Mechanics who look after fuel-injected outboard engines of 75 to 90 hp need a replacement for a failed charging unit. The product is a sealed, water-cooled three-phase rectifier-regulator. It turns the flywheel stator's current into direct current and holds a 12 V battery at its charging voltage. It works in salt spray and is replaced whole, with ordinary tools.

The stator runs from 75 Hz at idle to 600 Hz at full speed and drives about 45 A rms a phase into a short circuit. Full speed with a full battery may last for hours. If the battery comes off, the engine's electronics must survive.

The engine fixes these interfaces, measured in mm from the middle of the mounting face, x along the unit:

- The unit covers a window in the water jacket. Four M6 bolts stand at (-34.5, 32.5), (34.5, 32.5), (34.5, -32.5) and (-29.5, -32.5).
- The engine's seal ring, of 2.6 mm cord, passes inside all four bolts. It lies just within an outline through (-50.5, -27.5), (50.5, -27.5), (50.5, 27.5), (29, 27.5), (22.5, 21), (-16, 21) and (-50.5, 5), with corners of 7 mm radius, so its corner toward (-x, +y) is cut back.
- Two M6 threads, 10 mm full, open away from the engine at (0, -28) and (0, 38).
- Two sealed three-way 250-series plugs, keyed to opposite hands, take 6.3 x 0.8 tabs at 11 mm pitch. The stator uses three ways, the battery the outer two.

| Target | Limit |
|---|---|
| Yearly volume | 20,000 |
| Charging voltage at 25 °C | 14.2 to 14.8 V |
| Continuous output | at least 35 A |
| Cooling water | up to 60 °C and 2 bar |
| Output peak, battery off | at most 40 V |
| Insulation, circuit to housing | at least 10 MΩ at 500 V |
| Sealing, plugs mated | IP67 |
| Push on a socket; pull on a tab | 75 N; 30 N |
| Size without plugs | 170 x 95 x 25 mm |
| Mass | 350 g |

# The design

**Where the surplus current goes**

A full battery at full speed is the hard case, because the stator still delivers. I can block its current or short it. A stator that just reaches 14.5 V at 75 Hz gives 8 × 14.5 = 116 V when blocked at 600 Hz, and that voltage would stand on a harness in salt spray. I short it instead. Each phase has an upper diode, a lower diode and a thyristor to the negative rail, and the upper diodes keep the battery out of the short.

The price is heat. A phase at 45 A rms puts a mean of 45 × √2/π = 20 A through its thyristor, which at about 0.95 V makes 19 W. A lower diode adds 14 W. Three phases make 3 × 33 = 99 W, and about 105 W with the gate drive, conductors and contacts. I rate the output at 40 A to leave room over the 35 A asked.

**A floor between water and current**

The housing is a tray. Its floor covers the jacket window and its open side faces away from the engine, so the hot parts lie on the inside of the wetted floor.

The ring groove is 3.5 mm wide and 2 mm deep, which squeezes the cord by (2.6 - 2)/2.6 = 23 %. Metal meets metal outside it and sets that squeeze. Four small bumps pinch the cord by about 0.3 mm and hold it while the unit is offered up. Inside the groove the floor is sunk 1 mm, leaving 3.5 mm of metal under the power stage and 2.5 mm under the groove.

The groove's outer edge encloses about 4,750 mm², so 2 bar pushes with 950 N, or about 240 N a bolt. Taking the floor as a simply supported strip, 2.5 mm thick everywhere and 38 mm wide, the stress is 0.75 × 0.2 × 38²/2.5² = 35 MPa. Die-cast A380 yields at about 160 MPa.

**Getting 19 W out of one thyristor**

Screwing nine TO-220 packages to the floor is the usual way, but 3.5 mm of metal with water behind it has no depth for a blind M3 thread. An aluminium-cored board is the other choice. Its 0.07 mm foil, 10.5 mm wide, would carry 40 A at 54 A/mm² and would still need heavy terminals for the plugs.

I use tinned copper bars 1.2 mm thick. They are conductor, heat spreader and terminal in one. Three phase bars lie in lanes 11.5 mm apart, and a plus bar crosses the lanes under the upper diodes. A bought film, 0.25 mm thick and of 2 W/mK, bonds and insulates them. Under one thyristor, with no spreading counted, it costs 0.25 mm/(2 × 163 mm²) = 0.77 K/W, or 15 K.

The negative rail cannot lie on the floor as well, because the phase bars fill it. It becomes a link 0.5 mm above the packages, and nine leads rise through it. A carrier of PPS-GF40, moulded round the four floor bars, keeps their backs in one plane, nests the packages and props the link and the control board. PPS bears the reflow oven.

**Plugs at both ends**

Two sockets side by side are 74 mm wide. A tray that wide would swallow the bolt holes, which lie 65 mm apart across it. Stacked, two 15 mm shrouds need 30 mm of height, and 25 mm is allowed. One socket at each end fits, and current runs straight from stator to battery.

The sockets are PBT-GF30 moulded round their blades. They drop into slots in the end walls from the open side. There each blade's upturned tail meets the upright of its bar, over a flat lap of at least 5.6 mm. The blades are copper CuCr1Zr, since they must lead contact heat to the bars. The keys are mirrored, so the plugs cannot be swapped.

**Resin instead of a lid**

A lid would need a seal round the tray and round both sockets, and damp air would remain among the live leads. Cast epoxy closes everything in one pour. The height then adds up from the engine face: 1 mm sunk island, 3.5 mm floor, 0.25 mm film, 14.25 mm to the tips of the uprights, 2.2 mm of resin over them and 0.8 mm to the rim, 22 mm in all. The unit cannot be mended afterwards, so it is tested before the pour.

**Processes at 20,000 a year**

The case is die-cast in A380 and painted. It asks for one pull, 1.2° of draft outside and 2.3° inside, and a cored web in the long boss, where 13 mm of solid metal would turn porous. The power stage's seat is milled, and the holes are drilled and tapped.

Blades, bars and link are stamped from strip and tinned, with inner bend radii of one thickness. Sockets and carrier are injection-moulded round their metal. The control board is FR4, its parts placed by machine on one face. Diodes, thyristors and film are bought; ring, bolts and plugs belong to the engine.

**Order of assembly**

1. Lay the semiconductors in their nests and the link over their leads; reflow.
2. Press film and power stage into the seat with 1.5 kN, cure, and test the insulation at 500 V.
3. Lower both sockets into sealant in their slots. Solder each tail to its upright, 8 mm clear of the floor, so the case stays cold.
4. Seat and solder the control board, then run the unit on a stator.
5. Pour the resin, cure, and test under load.

**Check against the brief**

- Yearly volume: not costed; every formed piece comes from a die, a mould or strip.
- Engine interfaces: met for bolts, ring and threads, with 6.6 mm bolt holes, the ring's own path, and both threads 10 mm full. The tabs have the plugs' size and pitch, but the brief doesn't give the plugs' shells, so shroud, latch and keys must be tried in real ones.
- Replacement: four M6 bolts and two plug latches, so ordinary tools do. The latches face the engine, and reach to them must be tried there.
- Charging voltage: to be tested; set to 14.5 V.
- Output: to be tested at the rated 40 A, but missed with a flat battery at full speed. This could draw up to 3 × 20 = 60 A for a time, which needs a test too. A battery contact then makes (60/40)² = 2.25 times its heat at 40 A and could burn under the cowl, so before release the control board must be given a limit that holds the mean output at 40 A. The model doesn't have it: the board meets each battery rail at one finger and cannot read the current. How to sense that current, and the circuit that fires the thyristors on it, have still to be worked out. The shunt passes a mean of 40 A in bursts of 60 A, which still make 60/40 = 1.5 times the heat of a steady 40 A, so the plug must be tested with the limit at work.
- Water at 2 bar: met, at 35 MPa or less.
- Water at 60 °C: to be tested. I estimate 117 °C in the hottest thyristor's junction with the heat shared evenly, and 132 °C if the switching locks to the stator and loads one thyristor. The thyristors are rated for 150 °C.
- Battery off: to be tested. A separate path fires the thyristors above 17 V; I estimate one first peak of up to 34 V.
- Insulation and IP67: to be tested.
- Socket push: met. Two crush ribs of 0.6 × 15 mm carry 75 N at 4 MPa on average, and at about 9 MPa at one end because the push acts 3 mm off their middle, before sealant and resin help. PBT-GF30 breaks at about 120 MPa, and at about half that at 100 °C.
- Tab pull: met. Shoulders of 1.76 mm² bear 30 N at 17 MPa, in the same plastic.
- Size: met, 153 x 84 x 22 mm.
- Mass: 316 g by calculation, 34 g under the limit. The resin's grade, and so its density, isn't fixed yet, so a poured unit must be weighed.

Some weak spots stay open. The ring's cut corner leaves more than half of one upper diode's tab off the wetted island, so the plus bar must spread its heat; that diode's junction has still to be worked out, then measured at 40 A. A worn contact of 0.5 mΩ could bring a battery tab to about 107 °C, which needs a test in a real plug. With the battery off the mean voltage collapses, so the engine's electronics should survive but will stop. A reversed battery ruins the diodes before the engine's fuse clears. The buyer must be asked whether either may happen. A380 contains copper and depends on its coating in sea water. Service in salt spray isn't shown: the model says only "paint", and a coat for island, groove and drilled holes must be chosen and salt-tested before release.

design.py (build123d, millimetres) builds the pieces and their assembly, and ends with product, the parts list, where each made piece names the folder of its shop programs. Its other words: joins: how the copies of a body hold; order: each copy with the way it comes from, and how far; stands: false if it is held, hung or bolted down; mounted: what a wall, door or bench holds; part_of: the larger machine; in_place: wound, tied or threaded where it sits; yearly: how many are made in a year; spec: the ratings, loads, sizes and flows of such a product; tools: tool points with their payload.

FILE: design.py
"""Water-cooled three-phase rectifier-regulator for an outboard engine: 14.5 V, 40 A."""
from functools import cache
from math import cos, radians, sqrt, tan

from build123d import *


# Case: the rim of the tray lies at z = 0, the water-jacket face at z = HEIGHT
LENGTH, WIDTH, HEIGHT = 109, 44.5, 22
PARTING_Z, DRAFT, CORE_DRAFT = 20, 1.2, 2.3
TRAY_R, ROOT_R = 2.5, 1
FLANGE_Z, FLANGE_Y, FLANGE_EDGE_R, FACE_EDGE_R = 15, 29.5, 1, 0.4
EAR_R, EAR_ROOT_R, CORNER_R, SHOULDER_R = 6.5, 4, 5, 1.5
BOLT_X, ODD_BOLT_X, BOLT_Y = 34.5, -29.5, 32.5
BOLTS = [(-BOLT_X, BOLT_Y), (BOLT_X, BOLT_Y), (BOLT_X, -BOLT_Y), (ODD_BOLT_X, -BOLT_Y)]
BOLT_D, BOLT_CHAMFER = 6.6, 0.3  # ISO 273 medium, for M6
RIB_OFFSET, RIB_ROOT_Y, RIB_TOE_Y, RIB_ROOT_T, RIB_TOE_T = 10, 28.5, 22.3, 2.2, 1.6
BOSSES = [(0, -28), (0, 38)]
BOSS_D, DOME_Z, DOME_R, PAD_W = 13, 12.5, 6.6, 23
WEB_CORE_Y, WEB_CORE_W, WEB_CORE_DEPTH = 29.5, 3.5, 14
MARK_XS, MARK_L, MARK_DEPTH = (-45, -15, 15, 45), 10, 0.15  # where the ejectors bear on the rim
RECESS_D, RECESS_DEPTH = 7, 1.5
THREAD_D, THREAD_PITCH = 6, 1  # ISO 261 M6
THREAD_DEPTH, DRILL_DEPTH, DRILL_POINT = 14, 15.5, 140  # with the tap's lead of 2.5, which leaves 10 of full thread
POCKET_L, POCKET_W, POCKET_R = 105, 39.5, 1.5
FLOOR_Z, FLOOR_R = 16.9, 0.7
SEAT_Z, SEAT_PLAY = 17.5, 0.15  # a seat milled flat into the floor; its rim locates sheet and power stage
SLOT_W, SLOT_DEPTH = 31.5, 16.5  # the slots' floors lie behind the sockets' collars

# Groove for the engine's shaped seal ring, with a lip inside it and a sunk island that the water wets
# It squeezes a cord of 2.6 by 23 percent
GROOVE_X, GROOVE_Y, GROOVE_BACK_Y = 50.5, 27.5, 21
SLANT_Y, SLANT_ANGLE, STEP_X = 5, 25, 22.5
GROOVE_R, GROOVE_W, GROOVE_DEPTH, GROOVE_DRAFT, GROOVE_FLOOR_R = 7, 3.5, 2, 5, 0.5
LIP_W, LIP_DROP, ISLAND_DROP, ISLAND_DRAFT = 1.2, 0.2, 1, 15
BUMP_R, BUMP_OUT = 1.5, 1.1  # each bump pinches the cord by 0.3

# Sockets, sealed three-way 250 series: x = 0 at the end of the case, z = 0 in the plane of the blades
SOCKET_Z, SOCKET_DRAFT, PITCH = 10.5, 0.7, 11
PLAY = 0.2  # room for sealant in the channels; the neck stands on the slot's floor
CRUSH_Y, CRUSH_W, CRUSH_SHORT = 16.8, 0.6, 1.5  # crush ribs take up that play and hold the socket square
MOUTH_X, SHROUD_W, SHROUD_H, SHROUD_R, SHROUD_WALL = 22, 36, 15, 4, 1.4
LEAD_IN, LEAD_IN_ANGLE, LEAD_IN_X = 0.5, 20, 20  # the mouth is bevelled for the plug's seal
SHROUD_FLOOR_X = 3
EDGE_R, CORNER_BREAK = 0.4, 0.8
COLLAR_X, COLLAR_W, COLLAR_TOP, COLLAR_R = 2.2, 36.8, 7.8, 4.5
HOOK_X, HOOK_GAP, BACK_X = -4.3, 25, -0.3
SHELF_T = 3  # carries the blades between the hooks
GUARD_Y, GUARD_X, GUARD_T, GUARD_H, GUARD_RAMP = 4.5, 9, 1.3, 3.2, 4
KEY_Y, KEY_H = 8, 2.3
LATCH_X, LATCH_L, LATCH_W, LATCH_H = 17.5, 3.5, 2.5, 1.5
PANEL_W, PANEL_DEPTH = 27, 0.1
POST_END_X, POST_H, POST_W, POST_T = 19.5, 7.5, 3.5, 1.4
STATOR_WAYS, BATTERY_WAYS = (-PITCH, 0, PITCH), (-PITCH, PITCH)  # U, V, W; minus, plus

# Blade, in the socket's frame: the plain tab 6.3 x 0.8 of ISO 8092-1, which the box receptacles in the plugs of 35 to 50 A
# engine regulators take; the posts leave no room for a tab of 9.5. Its copper alloy leads the contact's heat to the bars
TAB_W, TAB_T, TAB_TIP_X, TAB_LEAD = 6.3, 0.8, 13.5, 1
TIP_T, BEVEL_ANGLE, BLADE_R = 0.4, 10, 0.4
TAIL_W, WING_X, WAIST_X, TAIL_X, RISER_X = 8.5, 2.3, 0.7, -3.4, -8
POTTING_Z, TIPS_Z = 0.8, 3  # the resin's surface, and under it the tips of the tails

# Power stage: copper bars carry the current and spread the heat; z = 0 on their backs, parts look away from the floor
SHEET_T = 0.25
CARRIER_L, CARRIER_W, CARRIER_H, CARRIER_R, CARRIER_DRAFT, RELIEF_H = 97, 36.3, 3, 4, 1, 0.8
LANE, BAR_W, BAR_T, BAR_R = 11.5, 10.5, 1.2, 0.6  # one lane for each phase
LANES, BAR_SPAN = (-LANE, 0, LANE), 2 * LANE + BAR_W
PHASE_END_X, NECK_X, LOCATOR_X, LOCATOR_D = -17.5, 42, -9.75, 2
PLUS_XS, LINK_XS, LINK_Z = (-36.5, -19), (9, 19), 6.2
FINGER_W, FINGER_OUT, FINGER_HOLE_D = 2, 3, 2.7
UPPER_X, LOWER_X, THYRISTOR_X, NEST_PLAY = -20, 8.5, 23.5, 0.25  # the faces that the leads leave
CHIP_L, CHIP_W, CHIP_H, CHIP_TAB_L, CHIP_TAB_T, CHIP_HOLE_X, CHIP_HOLE_D = 9.2, 10, 4.5, 15.5, 1.3, -12.7, 3.7  # JEDEC TO-220AB
LEAD_Y, LEAD_W, LEAD_T, LEAD_Z, LEAD_HOLE_D = 2.54, 0.8, 0.5, 2.5, 1.3
KNEE, REACH, PROUD = 3, 7, 0.8  # where the leads bend or end, and how far they stand through their holes
STUD_D = 2.5
LINK_STUDS = [(14, -LANE), (14, LANE), (-39.5, -LANE)]
BOARD_STUDS = [(x, side * y) for x, y in ((-39.5, 4.5), (21, LANE / 2)) for side in (-1, 1)]  # clear of the leads' wide shoulders
ANODES = [(LOWER_X + KNEE, y + side * LEAD_Y) for y in LANES for side in (-1, 1)]
CATHODES = [(THYRISTOR_X - REACH, y + LEAD_Y) for y in LANES]

# Control board, about its middle
CONTROL_X, CONTROL_Z, CONTROL_L, CONTROL_W, CONTROL_T, BOARD_R = -9, 9, 66, 34, 1.6, 1.5
GATES = [(THYRISTOR_X - KNEE - CONTROL_X, y - LEAD_Y) for y in LANES]
FINGERS = [(xs[0] - FINGER_OUT - CONTROL_X, 0) for xs in (PLUS_XS, LINK_XS)]
PACKAGES = {"0805": (3, 1.5, 1.4), "1206": (4.2, 1.9, 1.4), "2512": (7.2, 3.4, 1.3),  # room with the solder joints
            "SOD-123": (4.3, 1.9, 2.5), "SMC": (9.4, 6.3, 2.5), "SOT-23": (3.4, 3, 1.2), "SOT-89": (5.3, 4.6, 1.6)}
CONTROL_PARTS = {  # package, x, y, turn
    "R1": ("0805", -21, 0, 0), "C1": ("1206", -18.5, -4, -90), "D1": ("SOD-123", -15, 0, 0), "D2": ("SOD-123", -9.5, 0, 0),
    "D3": ("SOD-123", -15, 3.5, 0), "R2": ("0805", -9.5, 3.5, 0), "D4": ("SMC", -25.5, -7, -90), "C2": ("1206", -25.5, 4.5, -90),
    "R3": ("0805", -5.5, -3, -90), "Q1": ("SOT-23", -2, -1, 0), "R4": ("1206", -2, 6, 90), "R5": ("0805", -5.5, 8, -90),
    "Q2": ("SOT-89", 3.5, 7.5, 0), "R12": ("1206", -1, 2.2, 0), "C3": ("0805", 4.5, 2.2, 0),
    **{f"R{6 + n}": ("2512", x - 8, y, 0) for n, (x, y) in enumerate(GATES)},
    **{f"R{9 + n}": ("0805", x - 2.7, y + 1, 90) for n, (x, y) in enumerate(GATES)}}

# Places
STATOR_END = Location((LENGTH / 2, 0, SOCKET_Z))
BATTERY_END = Location((-LENGTH / 2, 0, SOCKET_Z), (0, 0, 180))
BLADE_PLACES = [end * Pos(0, y) for end, ways in ((STATOR_END, STATOR_WAYS), (BATTERY_END, BATTERY_WAYS)) for y in ways]
SHEET_PLACE = Location((0, 0, SEAT_Z), (180, 0, 0))
STAGE = SHEET_PLACE * Pos(0, 0, SHEET_T)
PHASE_PLACES = [STAGE * Pos(0, y) for y in LANES]
UPPER_PLACES = [lane * Pos(UPPER_X, 0, BAR_T) for lane in PHASE_PLACES]
LOWER_PLACES = [lane * Pos(LOWER_X, 0, BAR_T) for lane in PHASE_PLACES]
THYRISTOR_PLACES = [lane * Location((THYRISTOR_X, 0, BAR_T), 180) for lane in PHASE_PLACES]
CONTROL_PLACE = STAGE * Pos(CONTROL_X, 0, CONTROL_Z)
TAIL_Z = TIPS_Z - SOCKET_Z
UPRIGHT_X, UPRIGHT_Z = LENGTH / 2 + RISER_X - (TAB_T + BAR_T) / 2, SEAT_Z - SHEET_T - TIPS_Z
LINK_TIP_Z, BOARD_TIP_Z = LINK_Z + BAR_T + PROUD, CONTROL_Z + CONTROL_T + PROUD


def slope(angle):
    return tan(radians(angle))


def drafted(face, start, end, angle):
    """The face at height start, extruded to height end and narrowing by the angle."""
    solid = Solid.extrude_taper(face, (0, 0, abs(end - start)), angle)
    return Pos(0, 0, start) * (solid if end > start else solid.mirror(Plane.XY))


def rounded(corners, inset=0):
    """A face through corners (x, y, radius), counter-clockwise."""
    with BuildSketch() as sketch:
        Polygon(*[corner[:2] for corner in corners], align=None)
        for x, y, radius in corners:
            fillet(sketch.vertices().sort_by_distance((x, y))[0], radius)
        if inset:
            offset(amount=-inset)
    return sketch.face()


def oblong(x0, x1, width, radius=0):
    """A face from x0 to x1, centred on the x axis."""
    with BuildSketch() as sketch:
        with Locations(((x0 + x1) / 2, 0)):
            Rectangle(x1 - x0, width)
        if radius:
            fillet(sketch.vertices(), radius)
    return sketch.face()


def flange_outline():
    """Four ears with flanks at 45 degrees; the odd one leaves a square corner."""
    end, tip = LENGTH / 2, BOLT_Y + EAR_R * sqrt(2)
    flank, shoulder = tip - FLANGE_Y, tip - (end - BOLT_X)
    return rounded([
        (-end, -FLANGE_Y, CORNER_R), (ODD_BOLT_X - flank, -FLANGE_Y, EAR_ROOT_R), (ODD_BOLT_X, -tip, EAR_R),
        (ODD_BOLT_X + flank, -FLANGE_Y, EAR_ROOT_R), (BOLT_X - flank, -FLANGE_Y, EAR_ROOT_R), (BOLT_X, -tip, EAR_R),
        (end, -shoulder, SHOULDER_R), (end, shoulder, SHOULDER_R), (BOLT_X, tip, EAR_R),
        (BOLT_X - flank, FLANGE_Y, EAR_ROOT_R), (flank - BOLT_X, FLANGE_Y, EAR_ROOT_R), (-BOLT_X, tip, EAR_R),
        (-end, shoulder, SHOULDER_R)])


def groove_outline(inset=0):
    slant_end = (GROOVE_BACK_Y - SLANT_Y) / slope(SLANT_ANGLE) - GROOVE_X
    step_end = STEP_X + GROOVE_Y - GROOVE_BACK_Y
    points = [(-GROOVE_X, -GROOVE_Y), (GROOVE_X, -GROOVE_Y), (GROOVE_X, GROOVE_Y), (step_end, GROOVE_Y),
              (STEP_X, GROOVE_BACK_Y), (slant_end, GROOVE_BACK_Y), (-GROOVE_X, SLANT_Y)]
    return rounded([(x, y, GROOVE_R) for x, y in points], inset)


@cache
def seal_recess():
    """Groove, lip and island; beside each bolt a bump pinches the ring."""
    floor = HEIGHT - GROOVE_DEPTH
    with BuildPart() as recess:
        add(drafted(groove_outline(), HEIGHT, floor, GROOVE_DRAFT))
        add(drafted(groove_outline(GROOVE_W), HEIGHT - LIP_DROP, floor, -GROOVE_DRAFT), mode=Mode.SUBTRACT)
        add(drafted(groove_outline(GROOVE_W + LIP_W), HEIGHT - LIP_DROP, HEIGHT - ISLAND_DROP, ISLAND_DRAFT))
        fillet(recess.edges().filter_by(Plane.XY).filter_by_position(Axis.Z, floor, HEIGHT - ISLAND_DROP), GROOVE_FLOOR_R)
        back = GROOVE_Y + BUMP_R - BUMP_OUT
        on_slant = SLANT_Y + (GROOVE_X - BOLT_X) * slope(SLANT_ANGLE) + (BUMP_R - BUMP_OUT) / cos(radians(SLANT_ANGLE))
        with Locations((-BOLT_X, on_slant, floor), (BOLT_X, back, floor), (BOLT_X, -back, floor), (ODD_BOLT_X, -back, floor)):
            Cone(BUMP_R + GROOVE_DEPTH * slope(GROOVE_DRAFT), BUMP_R, GROOVE_DEPTH,
                 align=(Align.CENTER, Align.CENTER, Align.MIN), mode=Mode.SUBTRACT)
    return recess.part


@cache
def dome_rooms():
    """The two rooms outside the flange in which the bosses end in domes."""
    top, outside, side = PARTING_Z - DOME_Z, BOSSES[1][1] + BOSS_D, PAD_W / 2
    with BuildPart() as rooms:
        for z, y, half in ((DOME_Z, FLANGE_Y + top * slope(DRAFT), side), (PARTING_Z, FLANGE_Y, side + top * slope(3))):
            with BuildSketch(Plane.XY.offset(z)):
                Polygon((-half, y), (half, y), (half, outside + half), (-half, outside + half), align=None)
        loft()
        mirror(about=Plane.XZ)
    return rooms.part


def bosses():
    """Two tapped bosses, each on a flat pad at the flange's edge."""
    far, middle = BOSSES[1], (0, (BOSSES[0][1] + BOSSES[1][1]) / 2)
    with BuildPart() as boss:
        with BuildSketch():
            SlotCenterPoint(middle, far, BOSS_D)
        extrude(amount=FLANGE_Z, taper=-DRAFT)
        with BuildSketch(Plane.XY.offset(FLANGE_Z)):
            Rectangle(PAD_W, 2 * FLANGE_Y + 1)
        extrude(amount=PARTING_Z - FLANGE_Z)
        add(dome_rooms(), mode=Mode.SUBTRACT)
        with BuildSketch(Plane.XY.offset(DOME_Z)) as crown:
            SlotCenterPoint(middle, far, 2 * DOME_R)
            split(bisect_by=Plane.YZ)
        revolve(crown.sketch, Axis((0, 0, DOME_Z), (0, -1, 0)), 180)
    return boss.part


def web_core():
    with BuildPart() as core:
        with BuildSketch():
            with Locations((0, WEB_CORE_Y)):
                SlotOverall(WEB_CORE_Y, WEB_CORE_W, rotation=90, align=(Align.MAX, Align.CENTER))
        extrude(amount=WEB_CORE_DEPTH, taper=CORE_DRAFT)
        fillet(core.edges().group_by(Axis.Z)[-1], ROOT_R)
    return core.part


def rib():
    """A gusset from the rim to the flange, with a round nose."""
    with BuildPart() as web:
        for z, reach, thickness in ((0, RIB_TOE_Y, RIB_TOE_T), (FLANGE_Z + 1, RIB_ROOT_Y, RIB_ROOT_T)):
            with BuildSketch(Plane.XY.offset(z)):
                with Locations((0, reach)):
                    SlotOverall(10, thickness, rotation=90, align=(Align.MAX, Align.CENTER))
        loft(ruled=True)
    return web.part


@cache
def pocket():
    """The inside of the tray."""
    with BuildPart() as room:
        with BuildSketch():
            RectangleRounded(POCKET_L, POCKET_W, POCKET_R)
        extrude(amount=FLOOR_Z, taper=CORE_DRAFT)
        fillet(room.edges().group_by(Axis.Z)[-1], FLOOR_R)
    return room.part


def seat():
    with BuildPart() as room:
        with BuildSketch(Plane.XY.offset(FLOOR_Z)):
            RectangleRounded(CARRIER_L + 2 * SEAT_PLAY, CARRIER_W + 2 * SEAT_PLAY, CARRIER_R + SEAT_PLAY)
        extrude(amount=SEAT_Z - FLOOR_Z)
    return room.part


def corner_inside(part, edge):
    """True where two faces meet in a sharp inside corner."""
    a, b = (face.normal_at(edge @ 0.5) for face in part.faces() if edge in face.edges())
    return a.get_angle(b) > 30 and edge.is_interior


@cache
def case_body():
    """The case without its holes and its seat."""
    with BuildPart() as case:
        add(drafted(flange_outline(), PARTING_Z, HEIGHT, DRAFT))
        add(drafted(flange_outline(), PARTING_Z, FLANGE_Z, DRAFT))
        fillet(case.edges().group_by(Axis.Z)[0], FLANGE_EDGE_R)
        fillet(case.edges().group_by(Axis.Z)[-1], FACE_EDGE_R)
        add(drafted(oblong(-LENGTH / 2, LENGTH / 2, WIDTH, TRAY_R), PARTING_Z, 0, DRAFT))
        add(bosses())
        with Locations([Location((x + side * RIB_OFFSET, 0), 0 if y > 0 else 180) for x, y in BOLTS for side in (-1, 1)]):
            add(rib())
        reach = BOLT_X + RIB_OFFSET + RIB_ROOT_T
        roots = case.edges().filter_by_position(Axis.Z, 1, FLANGE_Z + 0.1).filter_by_position(Axis.X, -reach, reach)
        fillet([e for e in roots if POCKET_W / 2 < abs(e.center().Y) < RIB_ROOT_Y - 0.4 and corner_inside(case.part, e)], ROOT_R)
        add(pocket(), mode=Mode.SUBTRACT)
        with BuildSketch(Plane.YZ):
            Trapezoid(SLOT_W, SLOT_DEPTH, 90 - DRAFT, align=(Align.CENTER, Align.MIN))
        extrude(amount=LENGTH, both=True, mode=Mode.SUBTRACT)
        add([seal_recess(), web_core()], mode=Mode.SUBTRACT)
        with Locations([(x, 0) for x in MARK_XS]):
            Box(MARK_L, 2 * FLANGE_Y, 2 * MARK_DEPTH, mode=Mode.SUBTRACT)
    return case.part


@cache
def make_case():
    tap_r = (THREAD_D - THREAD_PITCH) / 2
    tip = tap_r / slope(DRILL_POINT / 2)
    with BuildPart() as case:
        add(case_body())
        add(seat(), mode=Mode.SUBTRACT)
        with Locations([Location((x, y, FLANGE_Z), (180, 0, 0)) for x, y in BOLTS]):
            CounterSinkHole(BOLT_D / 2, BOLT_D / 2 + BOLT_CHAMFER, HEIGHT - FLANGE_Z, 90)
        for x, y in BOSSES:
            with BuildSketch(Plane.XZ.offset(-y)):
                Polygon((0, 0), (RECESS_D / 2, 0), (RECESS_D / 2, RECESS_DEPTH), (THREAD_D / 2, RECESS_DEPTH),
                        (THREAD_D / 2, THREAD_DEPTH), (tap_r, THREAD_DEPTH), (tap_r, DRILL_DEPTH), (0, DRILL_DEPTH + tip), align=None)
            revolve(axis=Axis((x, y, 0), (0, 0, 1)), mode=Mode.SUBTRACT)
    return case.part


def crank(points, thickness, width):
    """A strip bent along points (x, z), with inner radii of one thickness."""
    with BuildPart() as strip:
        with BuildLine(Plane.XZ):
            FilletPolyline(points, radius=1.5 * thickness)
        with BuildSketch(Plane.YZ.offset(points[0][0])):
            with Locations((0, points[0][1])):
                Rectangle(width, thickness)
        sweep()
    return strip.part


def blade_edge():
    """One side of the blade from its tip inward: wings and a waist lock it in the plastic."""
    tab, tail = TAB_W / 2, TAIL_W / 2
    return [(TAB_TIP_X, tab - TAB_LEAD), (TAB_TIP_X - TAB_LEAD, tab), (WING_X, tab), (WING_X, tail), (WAIST_X, tail),
            (WAIST_X, tab), (TAIL_X, tab), (TAIL_X, tail)]


@cache
def make_blade():
    """Its tail turns toward the open side, where it laps the upright of a bar."""
    edge = blade_edge() + [(RISER_X - TAB_T, TAIL_W / 2)]
    with BuildPart() as blade:
        add(crank([(TAB_TIP_X, 0), (RISER_X, 0), (RISER_X, TAIL_Z)], TAB_T, TAIL_W))
        with BuildSketch() as plan:
            Polygon(*edge, *[(x, -y) for x, y in reversed(edge)], align=None)
            fillet(plan.vertices().filter_by_position(Axis.X, TAIL_X, WING_X), BLADE_R)
        extrude(amount=SOCKET_Z, both=True, mode=Mode.INTERSECT)
        with BuildSketch(Plane.XZ):
            Polygon((TAB_TIP_X, TIP_T / 2), (TAB_TIP_X, TAB_T), (TAB_TIP_X - (TAB_T - TIP_T / 2) / slope(BEVEL_ANGLE), TAB_T), align=None)
            mirror(about=Plane.XZ)
        extrude(amount=TAB_W, both=True, mode=Mode.SUBTRACT)
    return blade.part


def end_wall(play):
    """The section of the case's end wall and of all above the slot's floor, with play on its faces."""
    low, high, floor = -SOCKET_Z, HEIGHT - SOCKET_Z, SLOT_DEPTH - SOCKET_Z
    outer = lambda z: play - (PARTING_Z - SOCKET_Z - z) * slope(DRAFT)
    inner = lambda z: (POCKET_L - LENGTH) / 2 - play - (z - low) * slope(CORE_DRAFT)
    with BuildSketch(Plane.XZ) as section:
        Polygon((inner(low), low), (outer(low), low), (outer(high), high), (2 * HOOK_X, high), (2 * HOOK_X, floor),
                (inner(floor), floor), align=None)
    return section.sketch


@cache
def wall_room():
    """What the end wall of the case takes of a socket: a channel each side, with a crush rib on both its faces."""
    with BuildPart() as room:
        extrude(end_wall(PLAY), WIDTH / 2, both=True)
        with Locations([(0, side * CRUSH_Y, -SOCKET_Z) for side in (-1, 1)]):
            Box(20, CRUSH_W, SLOT_DEPTH - CRUSH_SHORT, align=(Align.CENTER, Align.CENTER, Align.MIN), mode=Mode.SUBTRACT)
        extrude(end_wall(0), WIDTH / 2, both=True)
        with BuildSketch(Plane.YZ.offset(-10)):
            with Locations((0, -SOCKET_Z)):
                Trapezoid(SLOT_W - 2 * PLAY, SLOT_DEPTH, 90 - DRAFT, align=(Align.CENTER, Align.MIN))
        extrude(amount=20, mode=Mode.SUBTRACT)
    return room.part


@cache
def shroud_room():
    """The inside of the shroud; two posts of I section stand in it and guide the plug past the blades."""
    floor = Plane.YZ.offset(SHROUD_FLOOR_X)
    with BuildPart() as room:
        for wall, end, angle in ((SHROUD_WALL, SHROUD_FLOOR_X, SOCKET_DRAFT), (SHROUD_WALL - LEAD_IN, LEAD_IN_X, LEAD_IN_ANGLE)):
            mouth = oblong(wall - SHROUD_W / 2, SHROUD_W / 2 - wall, SHROUD_H - 2 * wall, SHROUD_R - wall)
            add(Plane.YZ * drafted(mouth, MOUTH_X, end, angle))
        with BuildSketch(floor):
            with GridLocations(PITCH, 0, 2, 1):
                Rectangle(POST_T, POST_H)
            with GridLocations(PITCH, POST_H - POST_T, 2, 2):
                Rectangle(POST_W, POST_T)
        extrude(amount=POST_END_X - SHROUD_FLOOR_X, taper=0.5, mode=Mode.SUBTRACT)
        fillet(room.edges().group_by(Axis.X)[0], EDGE_R)
    return room.part


def fin(x0, x1, thickness, height, rear_ramp, front_ramp, nose_r):
    """A drafted rib on the shroud, with a ramp at either end and a rounded nose."""
    with BuildPart() as web:
        add(oblong(x0, x1, thickness))
        add(Pos(0, 0, height) * oblong(x0 + rear_ramp, x1 - front_ramp, thickness - 2 * height * slope(1.5)))
        loft()
        fillet(web.edges().group_by(Axis.Z)[-1].sort_by(Axis.X)[-1], nose_r)
    return web.part


@cache
def socket_body(key_side):
    """A socket without the room of its blades; key_side is the side of the third rib."""
    top, side, lean = SHROUD_H / 2, SHROUD_W / 2, SHROUD_H / 2 * slope(SOCKET_DRAFT)
    with BuildPart() as socket:
        # Collar and hooks, which embrace the end wall of the case
        plan = oblong(HOOK_X, COLLAR_X, COLLAR_W, CORNER_BREAK)
        add(drafted(plan, 0, COLLAR_TOP, SOCKET_DRAFT))
        add(drafted(plan, 0, -SOCKET_Z, SOCKET_DRAFT))
        with BuildSketch(Plane.YZ):
            with Locations((0, COLLAR_TOP)):
                RectangleRounded(COLLAR_W, 2 * HEIGHT, COLLAR_R, align=(Align.CENTER, Align.MAX))
        extrude(amount=MOUTH_X, both=True, mode=Mode.INTERSECT)
        add(wall_room(), mode=Mode.SUBTRACT)
        for way in (1, -1):
            add(drafted(oblong(2 * HOOK_X, BACK_X, HOOK_GAP, CORNER_BREAK), way * SOCKET_Z, way * SHELF_T / 2, SOCKET_DRAFT), mode=Mode.SUBTRACT)
        # Shroud
        with BuildSketch(Plane.YZ.offset(COLLAR_X / 2)) as section:
            Polygon((side, 0), (side - lean, top), (lean - side, top), (-side, 0), (lean - side, -top), (side - lean, -top), align=None)
            fillet([v for v in section.vertices() if abs(v.Y) > 1], SHROUD_R)
        extrude(amount=MOUTH_X - COLLAR_X / 2)
        fillet(socket.edges().group_by(Axis.X)[-1], EDGE_R)
        add(shroud_room(), mode=Mode.SUBTRACT)
        deck, front = top - PANEL_DEPTH, MOUTH_X - 0.5
        add(drafted(oblong(SHROUD_FLOOR_X, front - 0.1, PANEL_W), top, deck, SOCKET_DRAFT), mode=Mode.SUBTRACT)
        # Two guards beside the latch, and the key
        for y, height in ((-GUARD_Y, GUARD_H), (GUARD_Y, GUARD_H), (key_side * KEY_Y, KEY_H)):
            add(Pos(0, y, deck) * fin(GUARD_X, front, GUARD_T, height, GUARD_RAMP, 0.1, CORNER_BREAK))
        add(Pos(0, 0, deck) * fin(LATCH_X, LATCH_X + LATCH_L, LATCH_W, LATCH_H, 0, LATCH_L - 0.8, EDGE_R))
    return socket.part


def moulded_round_blades(key_side, ways):
    with BuildPart() as housing:
        add(socket_body(key_side))
        with Locations([(0, y) for y in ways]):
            add(make_blade(), mode=Mode.SUBTRACT)
    return housing.part


@cache
def make_stator_socket():
    return moulded_round_blades(1, STATOR_WAYS)


@cache
def make_battery_socket():
    return moulded_round_blades(-1, BATTERY_WAYS)


def plate(length, width, thickness, radius):
    with BuildPart() as flat:
        with BuildSketch():
            RectangleRounded(length, width, radius)
        extrude(amount=thickness)
    return flat.part


def make_bonding_sheet():
    """Bonds the bars to the bare seat, insulates them and passes their heat."""
    return plate(CARRIER_L, CARRIER_W, SHEET_T, CARRIER_R)


def phase_edge():
    """One side of a phase bar; it narrows to the width of a tail, so that solder cannot bridge two uprights."""
    bar, neck = BAR_W / 2, TAIL_W / 2
    return [(PHASE_END_X, bar), (NECK_X - (bar - neck), bar), (NECK_X, neck)]


@cache
def make_phase_bar():
    """Takes a phase from its blade to the tabs of a thyristor and a lower diode, and to the leads of an upper diode."""
    with BuildPart() as bar:
        with BuildSketch():
            Polygon(*[(x, -y) for x, y in phase_edge()], *reversed(phase_edge()), align=None)
        extrude(amount=BAR_T)
        add(crank([(NECK_X, BAR_T / 2), (UPRIGHT_X, BAR_T / 2), (UPRIGHT_X, UPRIGHT_Z)], BAR_T, TAIL_W))
        with Locations((LOCATOR_X, 0)):
            Hole(LOCATOR_D / 2)
    return bar.part


@cache
def cross_bar(xs, z, lane):
    """A plate across the lanes, with a strap along one of them to a battery blade, and a finger to the control board."""
    (back, front), middle = xs, z + BAR_T / 2
    root, finger = back - BAR_T, back - FINGER_OUT
    with BuildPart() as bar:
        with BuildSketch(Plane.XY.offset(z)) as plan:
            add([oblong(back, front, BAR_SPAN), oblong(root, front, FINGER_W), Pos(0, lane) * oblong(root, front, BAR_W)])
            fillet(plan.vertices().group_by(Axis.X)[1], BAR_R)
        extrude(amount=BAR_T)
        add(crank([(front, middle), (finger, middle), (finger, BOARD_TIP_Z)], BAR_T, FINGER_W))
        fillet(bar.edges().group_by(Axis.Z)[-1].filter_by(Axis.X), BAR_R)
        add(Pos(0, lane) * crank([(root, middle), (-UPRIGHT_X, middle), (-UPRIGHT_X, UPRIGHT_Z)], BAR_T, BAR_W))
    return bar.part


def make_plus_bar():
    """Carries the tabs of the three upper diodes."""
    return cross_bar(PLUS_XS, 0, LANE)


def make_bus_link():
    """The negative rail: it takes the leads of lower diodes and thyristors, and passes over the diodes to the battery end."""
    with BuildPart() as link:
        add(cross_bar(LINK_XS, LINK_Z, -LANE))
        with Locations(ANODES + CATHODES):
            Hole(LEAD_HOLE_D / 2)
    return link.part


def moulded_bars():
    return [make_plus_bar(), *[Pos(0, y) * make_phase_bar() for y in LANES]]


def bend_reliefs():
    """They cross the carrier's back under the bends of the bars, where plastic would run out to a feather edge."""
    with BuildPart() as reliefs:
        for x in (UPRIGHT_X, -UPRIGHT_X, PLUS_XS[0] - FINGER_OUT):
            with Locations((x, 0)):
                Box(1.5 * BAR_T, POCKET_W, RELIEF_H, align=(Align.MAX if x > 0 else Align.MIN, Align.CENTER, Align.MIN))
    return reliefs.part


@cache
def carrier_body():
    """The carrier without the room of its bars: a nest for each semiconductor, studs under bus link and control board."""
    nests = [(UPPER_X - CHIP_TAB_L, UPPER_X + REACH), (LOWER_X - CHIP_TAB_L, LOWER_X), (THYRISTOR_X, THYRISTOR_X + CHIP_TAB_L)]
    with BuildPart() as frame:
        add(drafted(oblong(-CARRIER_L / 2, CARRIER_L / 2, CARRIER_W, CARRIER_R), 0, CARRIER_H, CARRIER_DRAFT))
        add(bend_reliefs(), mode=Mode.SUBTRACT)
        with Locations([(0, y) for y in LANES]):
            for x0, x1 in nests:
                add(drafted(oblong(x0 - NEST_PLAY, x1 + NEST_PLAY, BAR_W, 2 * NEST_PLAY), BAR_T, CARRIER_H, -CARRIER_DRAFT), mode=Mode.SUBTRACT)
        with Locations([(LOCATOR_X, y) for y in LANES]):
            Hole(LOCATOR_D / 2)  # the mould's pins, which hold the phase bars in line
        for places, top in ((LINK_STUDS, LINK_Z), (BOARD_STUDS, CONTROL_Z)):
            with BuildSketch(Plane.XY.offset(CARRIER_H)):
                with Locations(places):
                    Circle(STUD_D / 2)
            extrude(amount=top - CARRIER_H, taper=CARRIER_DRAFT)
    return frame.part


@cache
def make_carrier():
    """Moulded round the bars, it keeps them apart and their backs in one plane."""
    with BuildPart() as frame:
        add(carrier_body())
        add(moulded_bars(), mode=Mode.SUBTRACT)
    return frame.part


def semiconductor(*leads):
    """A bought diode or thyristor: body, tab and the two outer leads, formed along points (x, z); the middle one is cropped."""
    corner = (Align.MAX, Align.CENTER, Align.MIN)
    with BuildPart() as chip:
        Box(CHIP_L, CHIP_W, CHIP_H, align=corner)
        Box(CHIP_TAB_L, CHIP_W, CHIP_TAB_T, align=corner)
        with Locations((CHIP_HOLE_X, 0)):
            Hole(CHIP_HOLE_D / 2)
        for y, lead in zip((-LEAD_Y, LEAD_Y), leads):
            add(Pos(0, y) * crank([(0, LEAD_Z), *lead], LEAD_T, LEAD_W))
    return chip.part


def turned_up(knee, tip):
    return [(knee, LEAD_Z), (knee, tip - BAR_T)]


@cache
def make_upper_diode():
    """Its tab is the cathode; both anode leads come down on a phase bar."""
    lead = [(KNEE, LEAD_Z), (KNEE, LEAD_T / 2), (REACH, LEAD_T / 2)]
    return semiconductor(lead, lead)


@cache
def make_lower_diode():
    """The same diode; both anode leads rise through the bus link."""
    return semiconductor(turned_up(KNEE, LINK_TIP_Z), turned_up(KNEE, LINK_TIP_Z))


@cache
def make_thyristor():
    """Its tab is the anode; the cathode rises through the bus link, the gate through the control board."""
    return semiconductor(turned_up(REACH, LINK_TIP_Z), turned_up(KNEE, BOARD_TIP_Z))


def make_control_board():
    with BuildPart() as board:
        add(plate(CONTROL_L, CONTROL_W, CONTROL_T, BOARD_R))
        for places, diameter in ((GATES, LEAD_HOLE_D), (FINGERS, FINGER_HOLE_D)):
            with Locations(places):
                Hole(diameter / 2)
    return board.part


@cache
def make_potting():
    """Fills the tray round all that is in it."""
    with BuildPart() as potting:
        add([pocket(), web_core()])
        with BuildSketch():
            Rectangle(LENGTH, HOOK_GAP + 2)
        extrude(amount=SLOT_DEPTH)
        split(bisect_by=Plane.XY.offset(POTTING_Z))
        add([STATOR_END * socket_body(1), BATTERY_END * socket_body(-1)], mode=Mode.SUBTRACT)
        sealant = wall_room().split(Plane.XY.offset(SLOT_DEPTH - SOCKET_Z), Keep.BOTTOM)
        add([end * channel for end in (STATOR_END, BATTERY_END) for channel in sealant], mode=Mode.SUBTRACT)
        add([place * make_blade() for place in BLADE_PLACES], mode=Mode.SUBTRACT)
        add(STAGE * carrier_body(), mode=Mode.SUBTRACT)
        add([STAGE * bar for bar in (*moulded_bars(), cross_bar(LINK_XS, LINK_Z, -LANE))], mode=Mode.SUBTRACT)
        add(CONTROL_PLACE * plate(CONTROL_L, CONTROL_W, CONTROL_T, BOARD_R), mode=Mode.SUBTRACT)
        for places, chip in ((UPPER_PLACES, make_upper_diode()), (LOWER_PLACES, make_lower_diode()), (THYRISTOR_PLACES, make_thyristor())):
            add([place * chip for place in places], mode=Mode.SUBTRACT)
        for package, x, y, turn in CONTROL_PARTS.values():
            with Locations(CONTROL_PLACE * Location((x, y, CONTROL_T), turn)):
                Box(*PACKAGES[package], align=(Align.CENTER, Align.CENTER, Align.MIN), mode=Mode.SUBTRACT)
    return potting.part


if __name__ == "__main__":
    assembly = Compound(children=[
        Location() * make_case(),  # Case-1
        STATOR_END * make_stator_socket(),  # Stator socket-1
        BATTERY_END * make_battery_socket(),  # Battery socket-1
        *[place * make_blade() for place in BLADE_PLACES],  # Blade
        SHEET_PLACE * make_bonding_sheet(),  # Bonding sheet-1
        *[place * make_phase_bar() for place in PHASE_PLACES],  # Phase bar
        STAGE * make_plus_bar(),  # Plus bar-1
        STAGE * make_carrier(),  # Carrier-1
        *[place * make_upper_diode() for place in UPPER_PLACES],  # Upper diode
        *[place * make_lower_diode() for place in LOWER_PLACES],  # Lower diode
        *[place * make_thyristor() for place in THYRISTOR_PLACES],  # Thyristor
        STAGE * make_bus_link(),  # Bus link-1
        CONTROL_PLACE * make_control_board(),  # Control board-1
        Location() * make_potting(),  # Potting-1
    ])

STATOR_BLADES, BATTERY_BLADES = ["Blade-1", "Blade-2", "Blade-3"], ["Blade-4", "Blade-5"]
PHASE_BARS, UPPER_DIODES, LOWER_DIODES, THYRISTORS = (
    [f"{name}-{n + 1}" for n in range(len(LANES))] for name in ("Phase bar", "Upper diode", "Lower diode", "Thyristor"))
BARS = PHASE_BARS + ["Plus bar-1"]
OPEN_SIDE = {"from": [0, 0, -1], "travel": 30}

product = {
    "name": "Outboard rectifier-regulator",
    "yearly": 20000,
    "part_of": "outboard engine",
    "stands": False,
    "mounted": ["Case-1"],
    "pieces": {
        "Case": {"folder": "case", "material": "aluminium A380", "finish": "#4d4b48 paint"},
        "Stator socket": {"folder": "stator_socket", "material": "PBT-GF30 V0", "finish": "#b0afab plastic"},
        "Battery socket": {"folder": "battery_socket", "material": "PBT-GF30 V0", "finish": "#1b1d21 plastic"},
        "Blade": {"folder": "blade", "material": "copper CuCr1Zr", "finish": "tin"},
        "Bonding sheet": {"bought": "thermal bonding film 97 x 36.3 x 0.25, die-cut: heat-curing ceramic-filled adhesive on glass cloth, 2 W/mK, 3 kV",
                          "finish": "#c98f96 plastic", "grams": 2},
        "Phase bar": {"folder": "phase_bar", "material": "copper ETP", "finish": "tin"},
        "Plus bar": {"folder": "plus_bar", "material": "copper ETP", "finish": "tin"},
        "Carrier": {"folder": "carrier", "material": "PPS-GF40", "finish": "#5a4a38 plastic"},  # it bears the reflow oven
        "Upper diode": {"bought": "rectifier diode TO-220, 200 V 40 A, 14 W lost, leads formed down", "finish": "black plastic", "grams": 2},
        "Lower diode": {"bought": "rectifier diode TO-220, 200 V 40 A, 14 W lost, leads formed up", "finish": "black plastic", "grams": 2},
        "Thyristor": {"bought": "thyristor TO-220, 600 V 50 A, gate 15 mA, junction 150 C, leads formed up", "finish": "black plastic", "grams": 2},
        "Bus link": {"folder": "bus_link", "material": "copper ETP", "finish": "tin"},
        "Control board": {"folder": "control_board", "material": "FR4", "finish": "green plastic"},
        "Potting": {"folder": "potting", "material": "cast epoxy", "finish": "#151617 plastic"},
    },
    "joins": [
        *[["Stator socket-1", blade, "overmould"] for blade in STATOR_BLADES],
        *[["Battery socket-1", blade, "overmould"] for blade in BATTERY_BLADES],
        *[["Carrier-1", bar, "overmould"] for bar in BARS],
        ["Bonding sheet-1", "Case-1", "glue"],
        *[[back, "Bonding sheet-1", "glue"] for back in BARS + ["Carrier-1"]],
        ["Stator socket-1", "Case-1", "glue"],  # a bead of sealant, left undrawn, fills the channels and dams the resin
        ["Battery socket-1", "Case-1", "glue"],
        # Soft solder, in one reflow before the stage meets the case
        *[[chip, bar, "solder"] for chips in (UPPER_DIODES, LOWER_DIODES, THYRISTORS) for chip, bar in zip(chips, PHASE_BARS)],
        *[[chip, "Plus bar-1", "solder"] for chip in UPPER_DIODES],
        *[[chip, "Bus link-1", "solder"] for chip in LOWER_DIODES + THYRISTORS],
        # Each tail is pinched to its upright and resistance-soldered in a second, 8 clear of the floor, while the case stays cold
        *[[blade, bar, "solder"] for blade, bar in zip(STATOR_BLADES + BATTERY_BLADES, PHASE_BARS[::-1] + ["Bus link-1", "Plus bar-1"])],
        *[[lead, "Control board-1", "solder"] for lead in THYRISTORS + ["Plus bar-1", "Bus link-1"]],  # soft solder, in plated holes
        # No glue is added: the resin cures in place and adheres to all that it wets
        *[["Potting-1", wetted, "glue"] for wetted in ("Case-1", "Stator socket-1", "Battery socket-1", "Carrier-1", "Control board-1")],
    ],
    "order": [
        {"put": ["Case-1"]},
        {"put": ["Bonding sheet-1"], **OPEN_SIDE},
        # The carrier is moulded round its bars and each socket round its blades, not slid onto them
        {"group": "power stage", "steps": [
            {"put": BARS}, {"put": ["Carrier-1"], **OPEN_SIDE},
            {"put": UPPER_DIODES + LOWER_DIODES + THYRISTORS, **OPEN_SIDE}, {"put": ["Bus link-1"], **OPEN_SIDE}]},
        {"put": ["@power stage"], **OPEN_SIDE},  # pressed into the seat with 1.5 kN, cured at 125 C, then tested at 500 V to the case
        {"group": "stator end", "steps": [{"put": STATOR_BLADES}, {"put": ["Stator socket-1"], "from": [1, 0, 0], "travel": 30}]},
        {"put": ["@stator end"], **OPEN_SIDE},
        {"group": "battery end", "steps": [{"put": BATTERY_BLADES}, {"put": ["Battery socket-1"], "from": [-1, 0, 0], "travel": 30}]},
        {"put": ["@battery end"], **OPEN_SIDE},
        {"put": ["Control board-1"], **OPEN_SIDE},  # then run on a stator, charging and shunting, while it can still be mended
        {"put": ["Potting-1"], "in_place": "poured"},
    ],
    "spec": {
        # The frequency runs from 75 Hz at idle to 600, and the loss is greatest when all the current is shunted.
        # The fault current is a reversed battery's, which the engine's fuse breaks and which ruins the diodes, as in other makes
        "volts": 14.5, "amps": 40, "watts": 580, "watts_lost": 105, "hz": 600, "ka": 0.5, "cooling": "water", "ip": "IP67",
        "size": [153, 84, 22], "grams": 316,
        "mates": [["Case-1", "M6"], ["Case-1", "holes 69"], ["Case-1", "holes 64"], ["Case-1", "engine's water-jacket face"],
                  ["Stator socket-1", "sealed 3-way plug, 250 series"], ["Battery socket-1", "sealed 3-way plug, 250 series"]],
        "swap": {"pull": [0, 0, -1], "grip": "Case-1", "release": "plug latches and four bolts", "live": False, "tools": True},
        "loads": [{"on": "Stator socket-1", "newtons": 75, "way": [-1, 0, 0]}, {"on": "Battery socket-1", "newtons": 75, "way": [1, 0, 0]},
                  {"on": "Blade-2", "newtons": 30, "way": [1, 0, 0]},
                  {"on": "Case-1", "newtons": 900, "way": [0, 0, -1], "at": [0, 0, HEIGHT - ISLAND_DROP]}],  # 2 bar of water on the island
    },
}
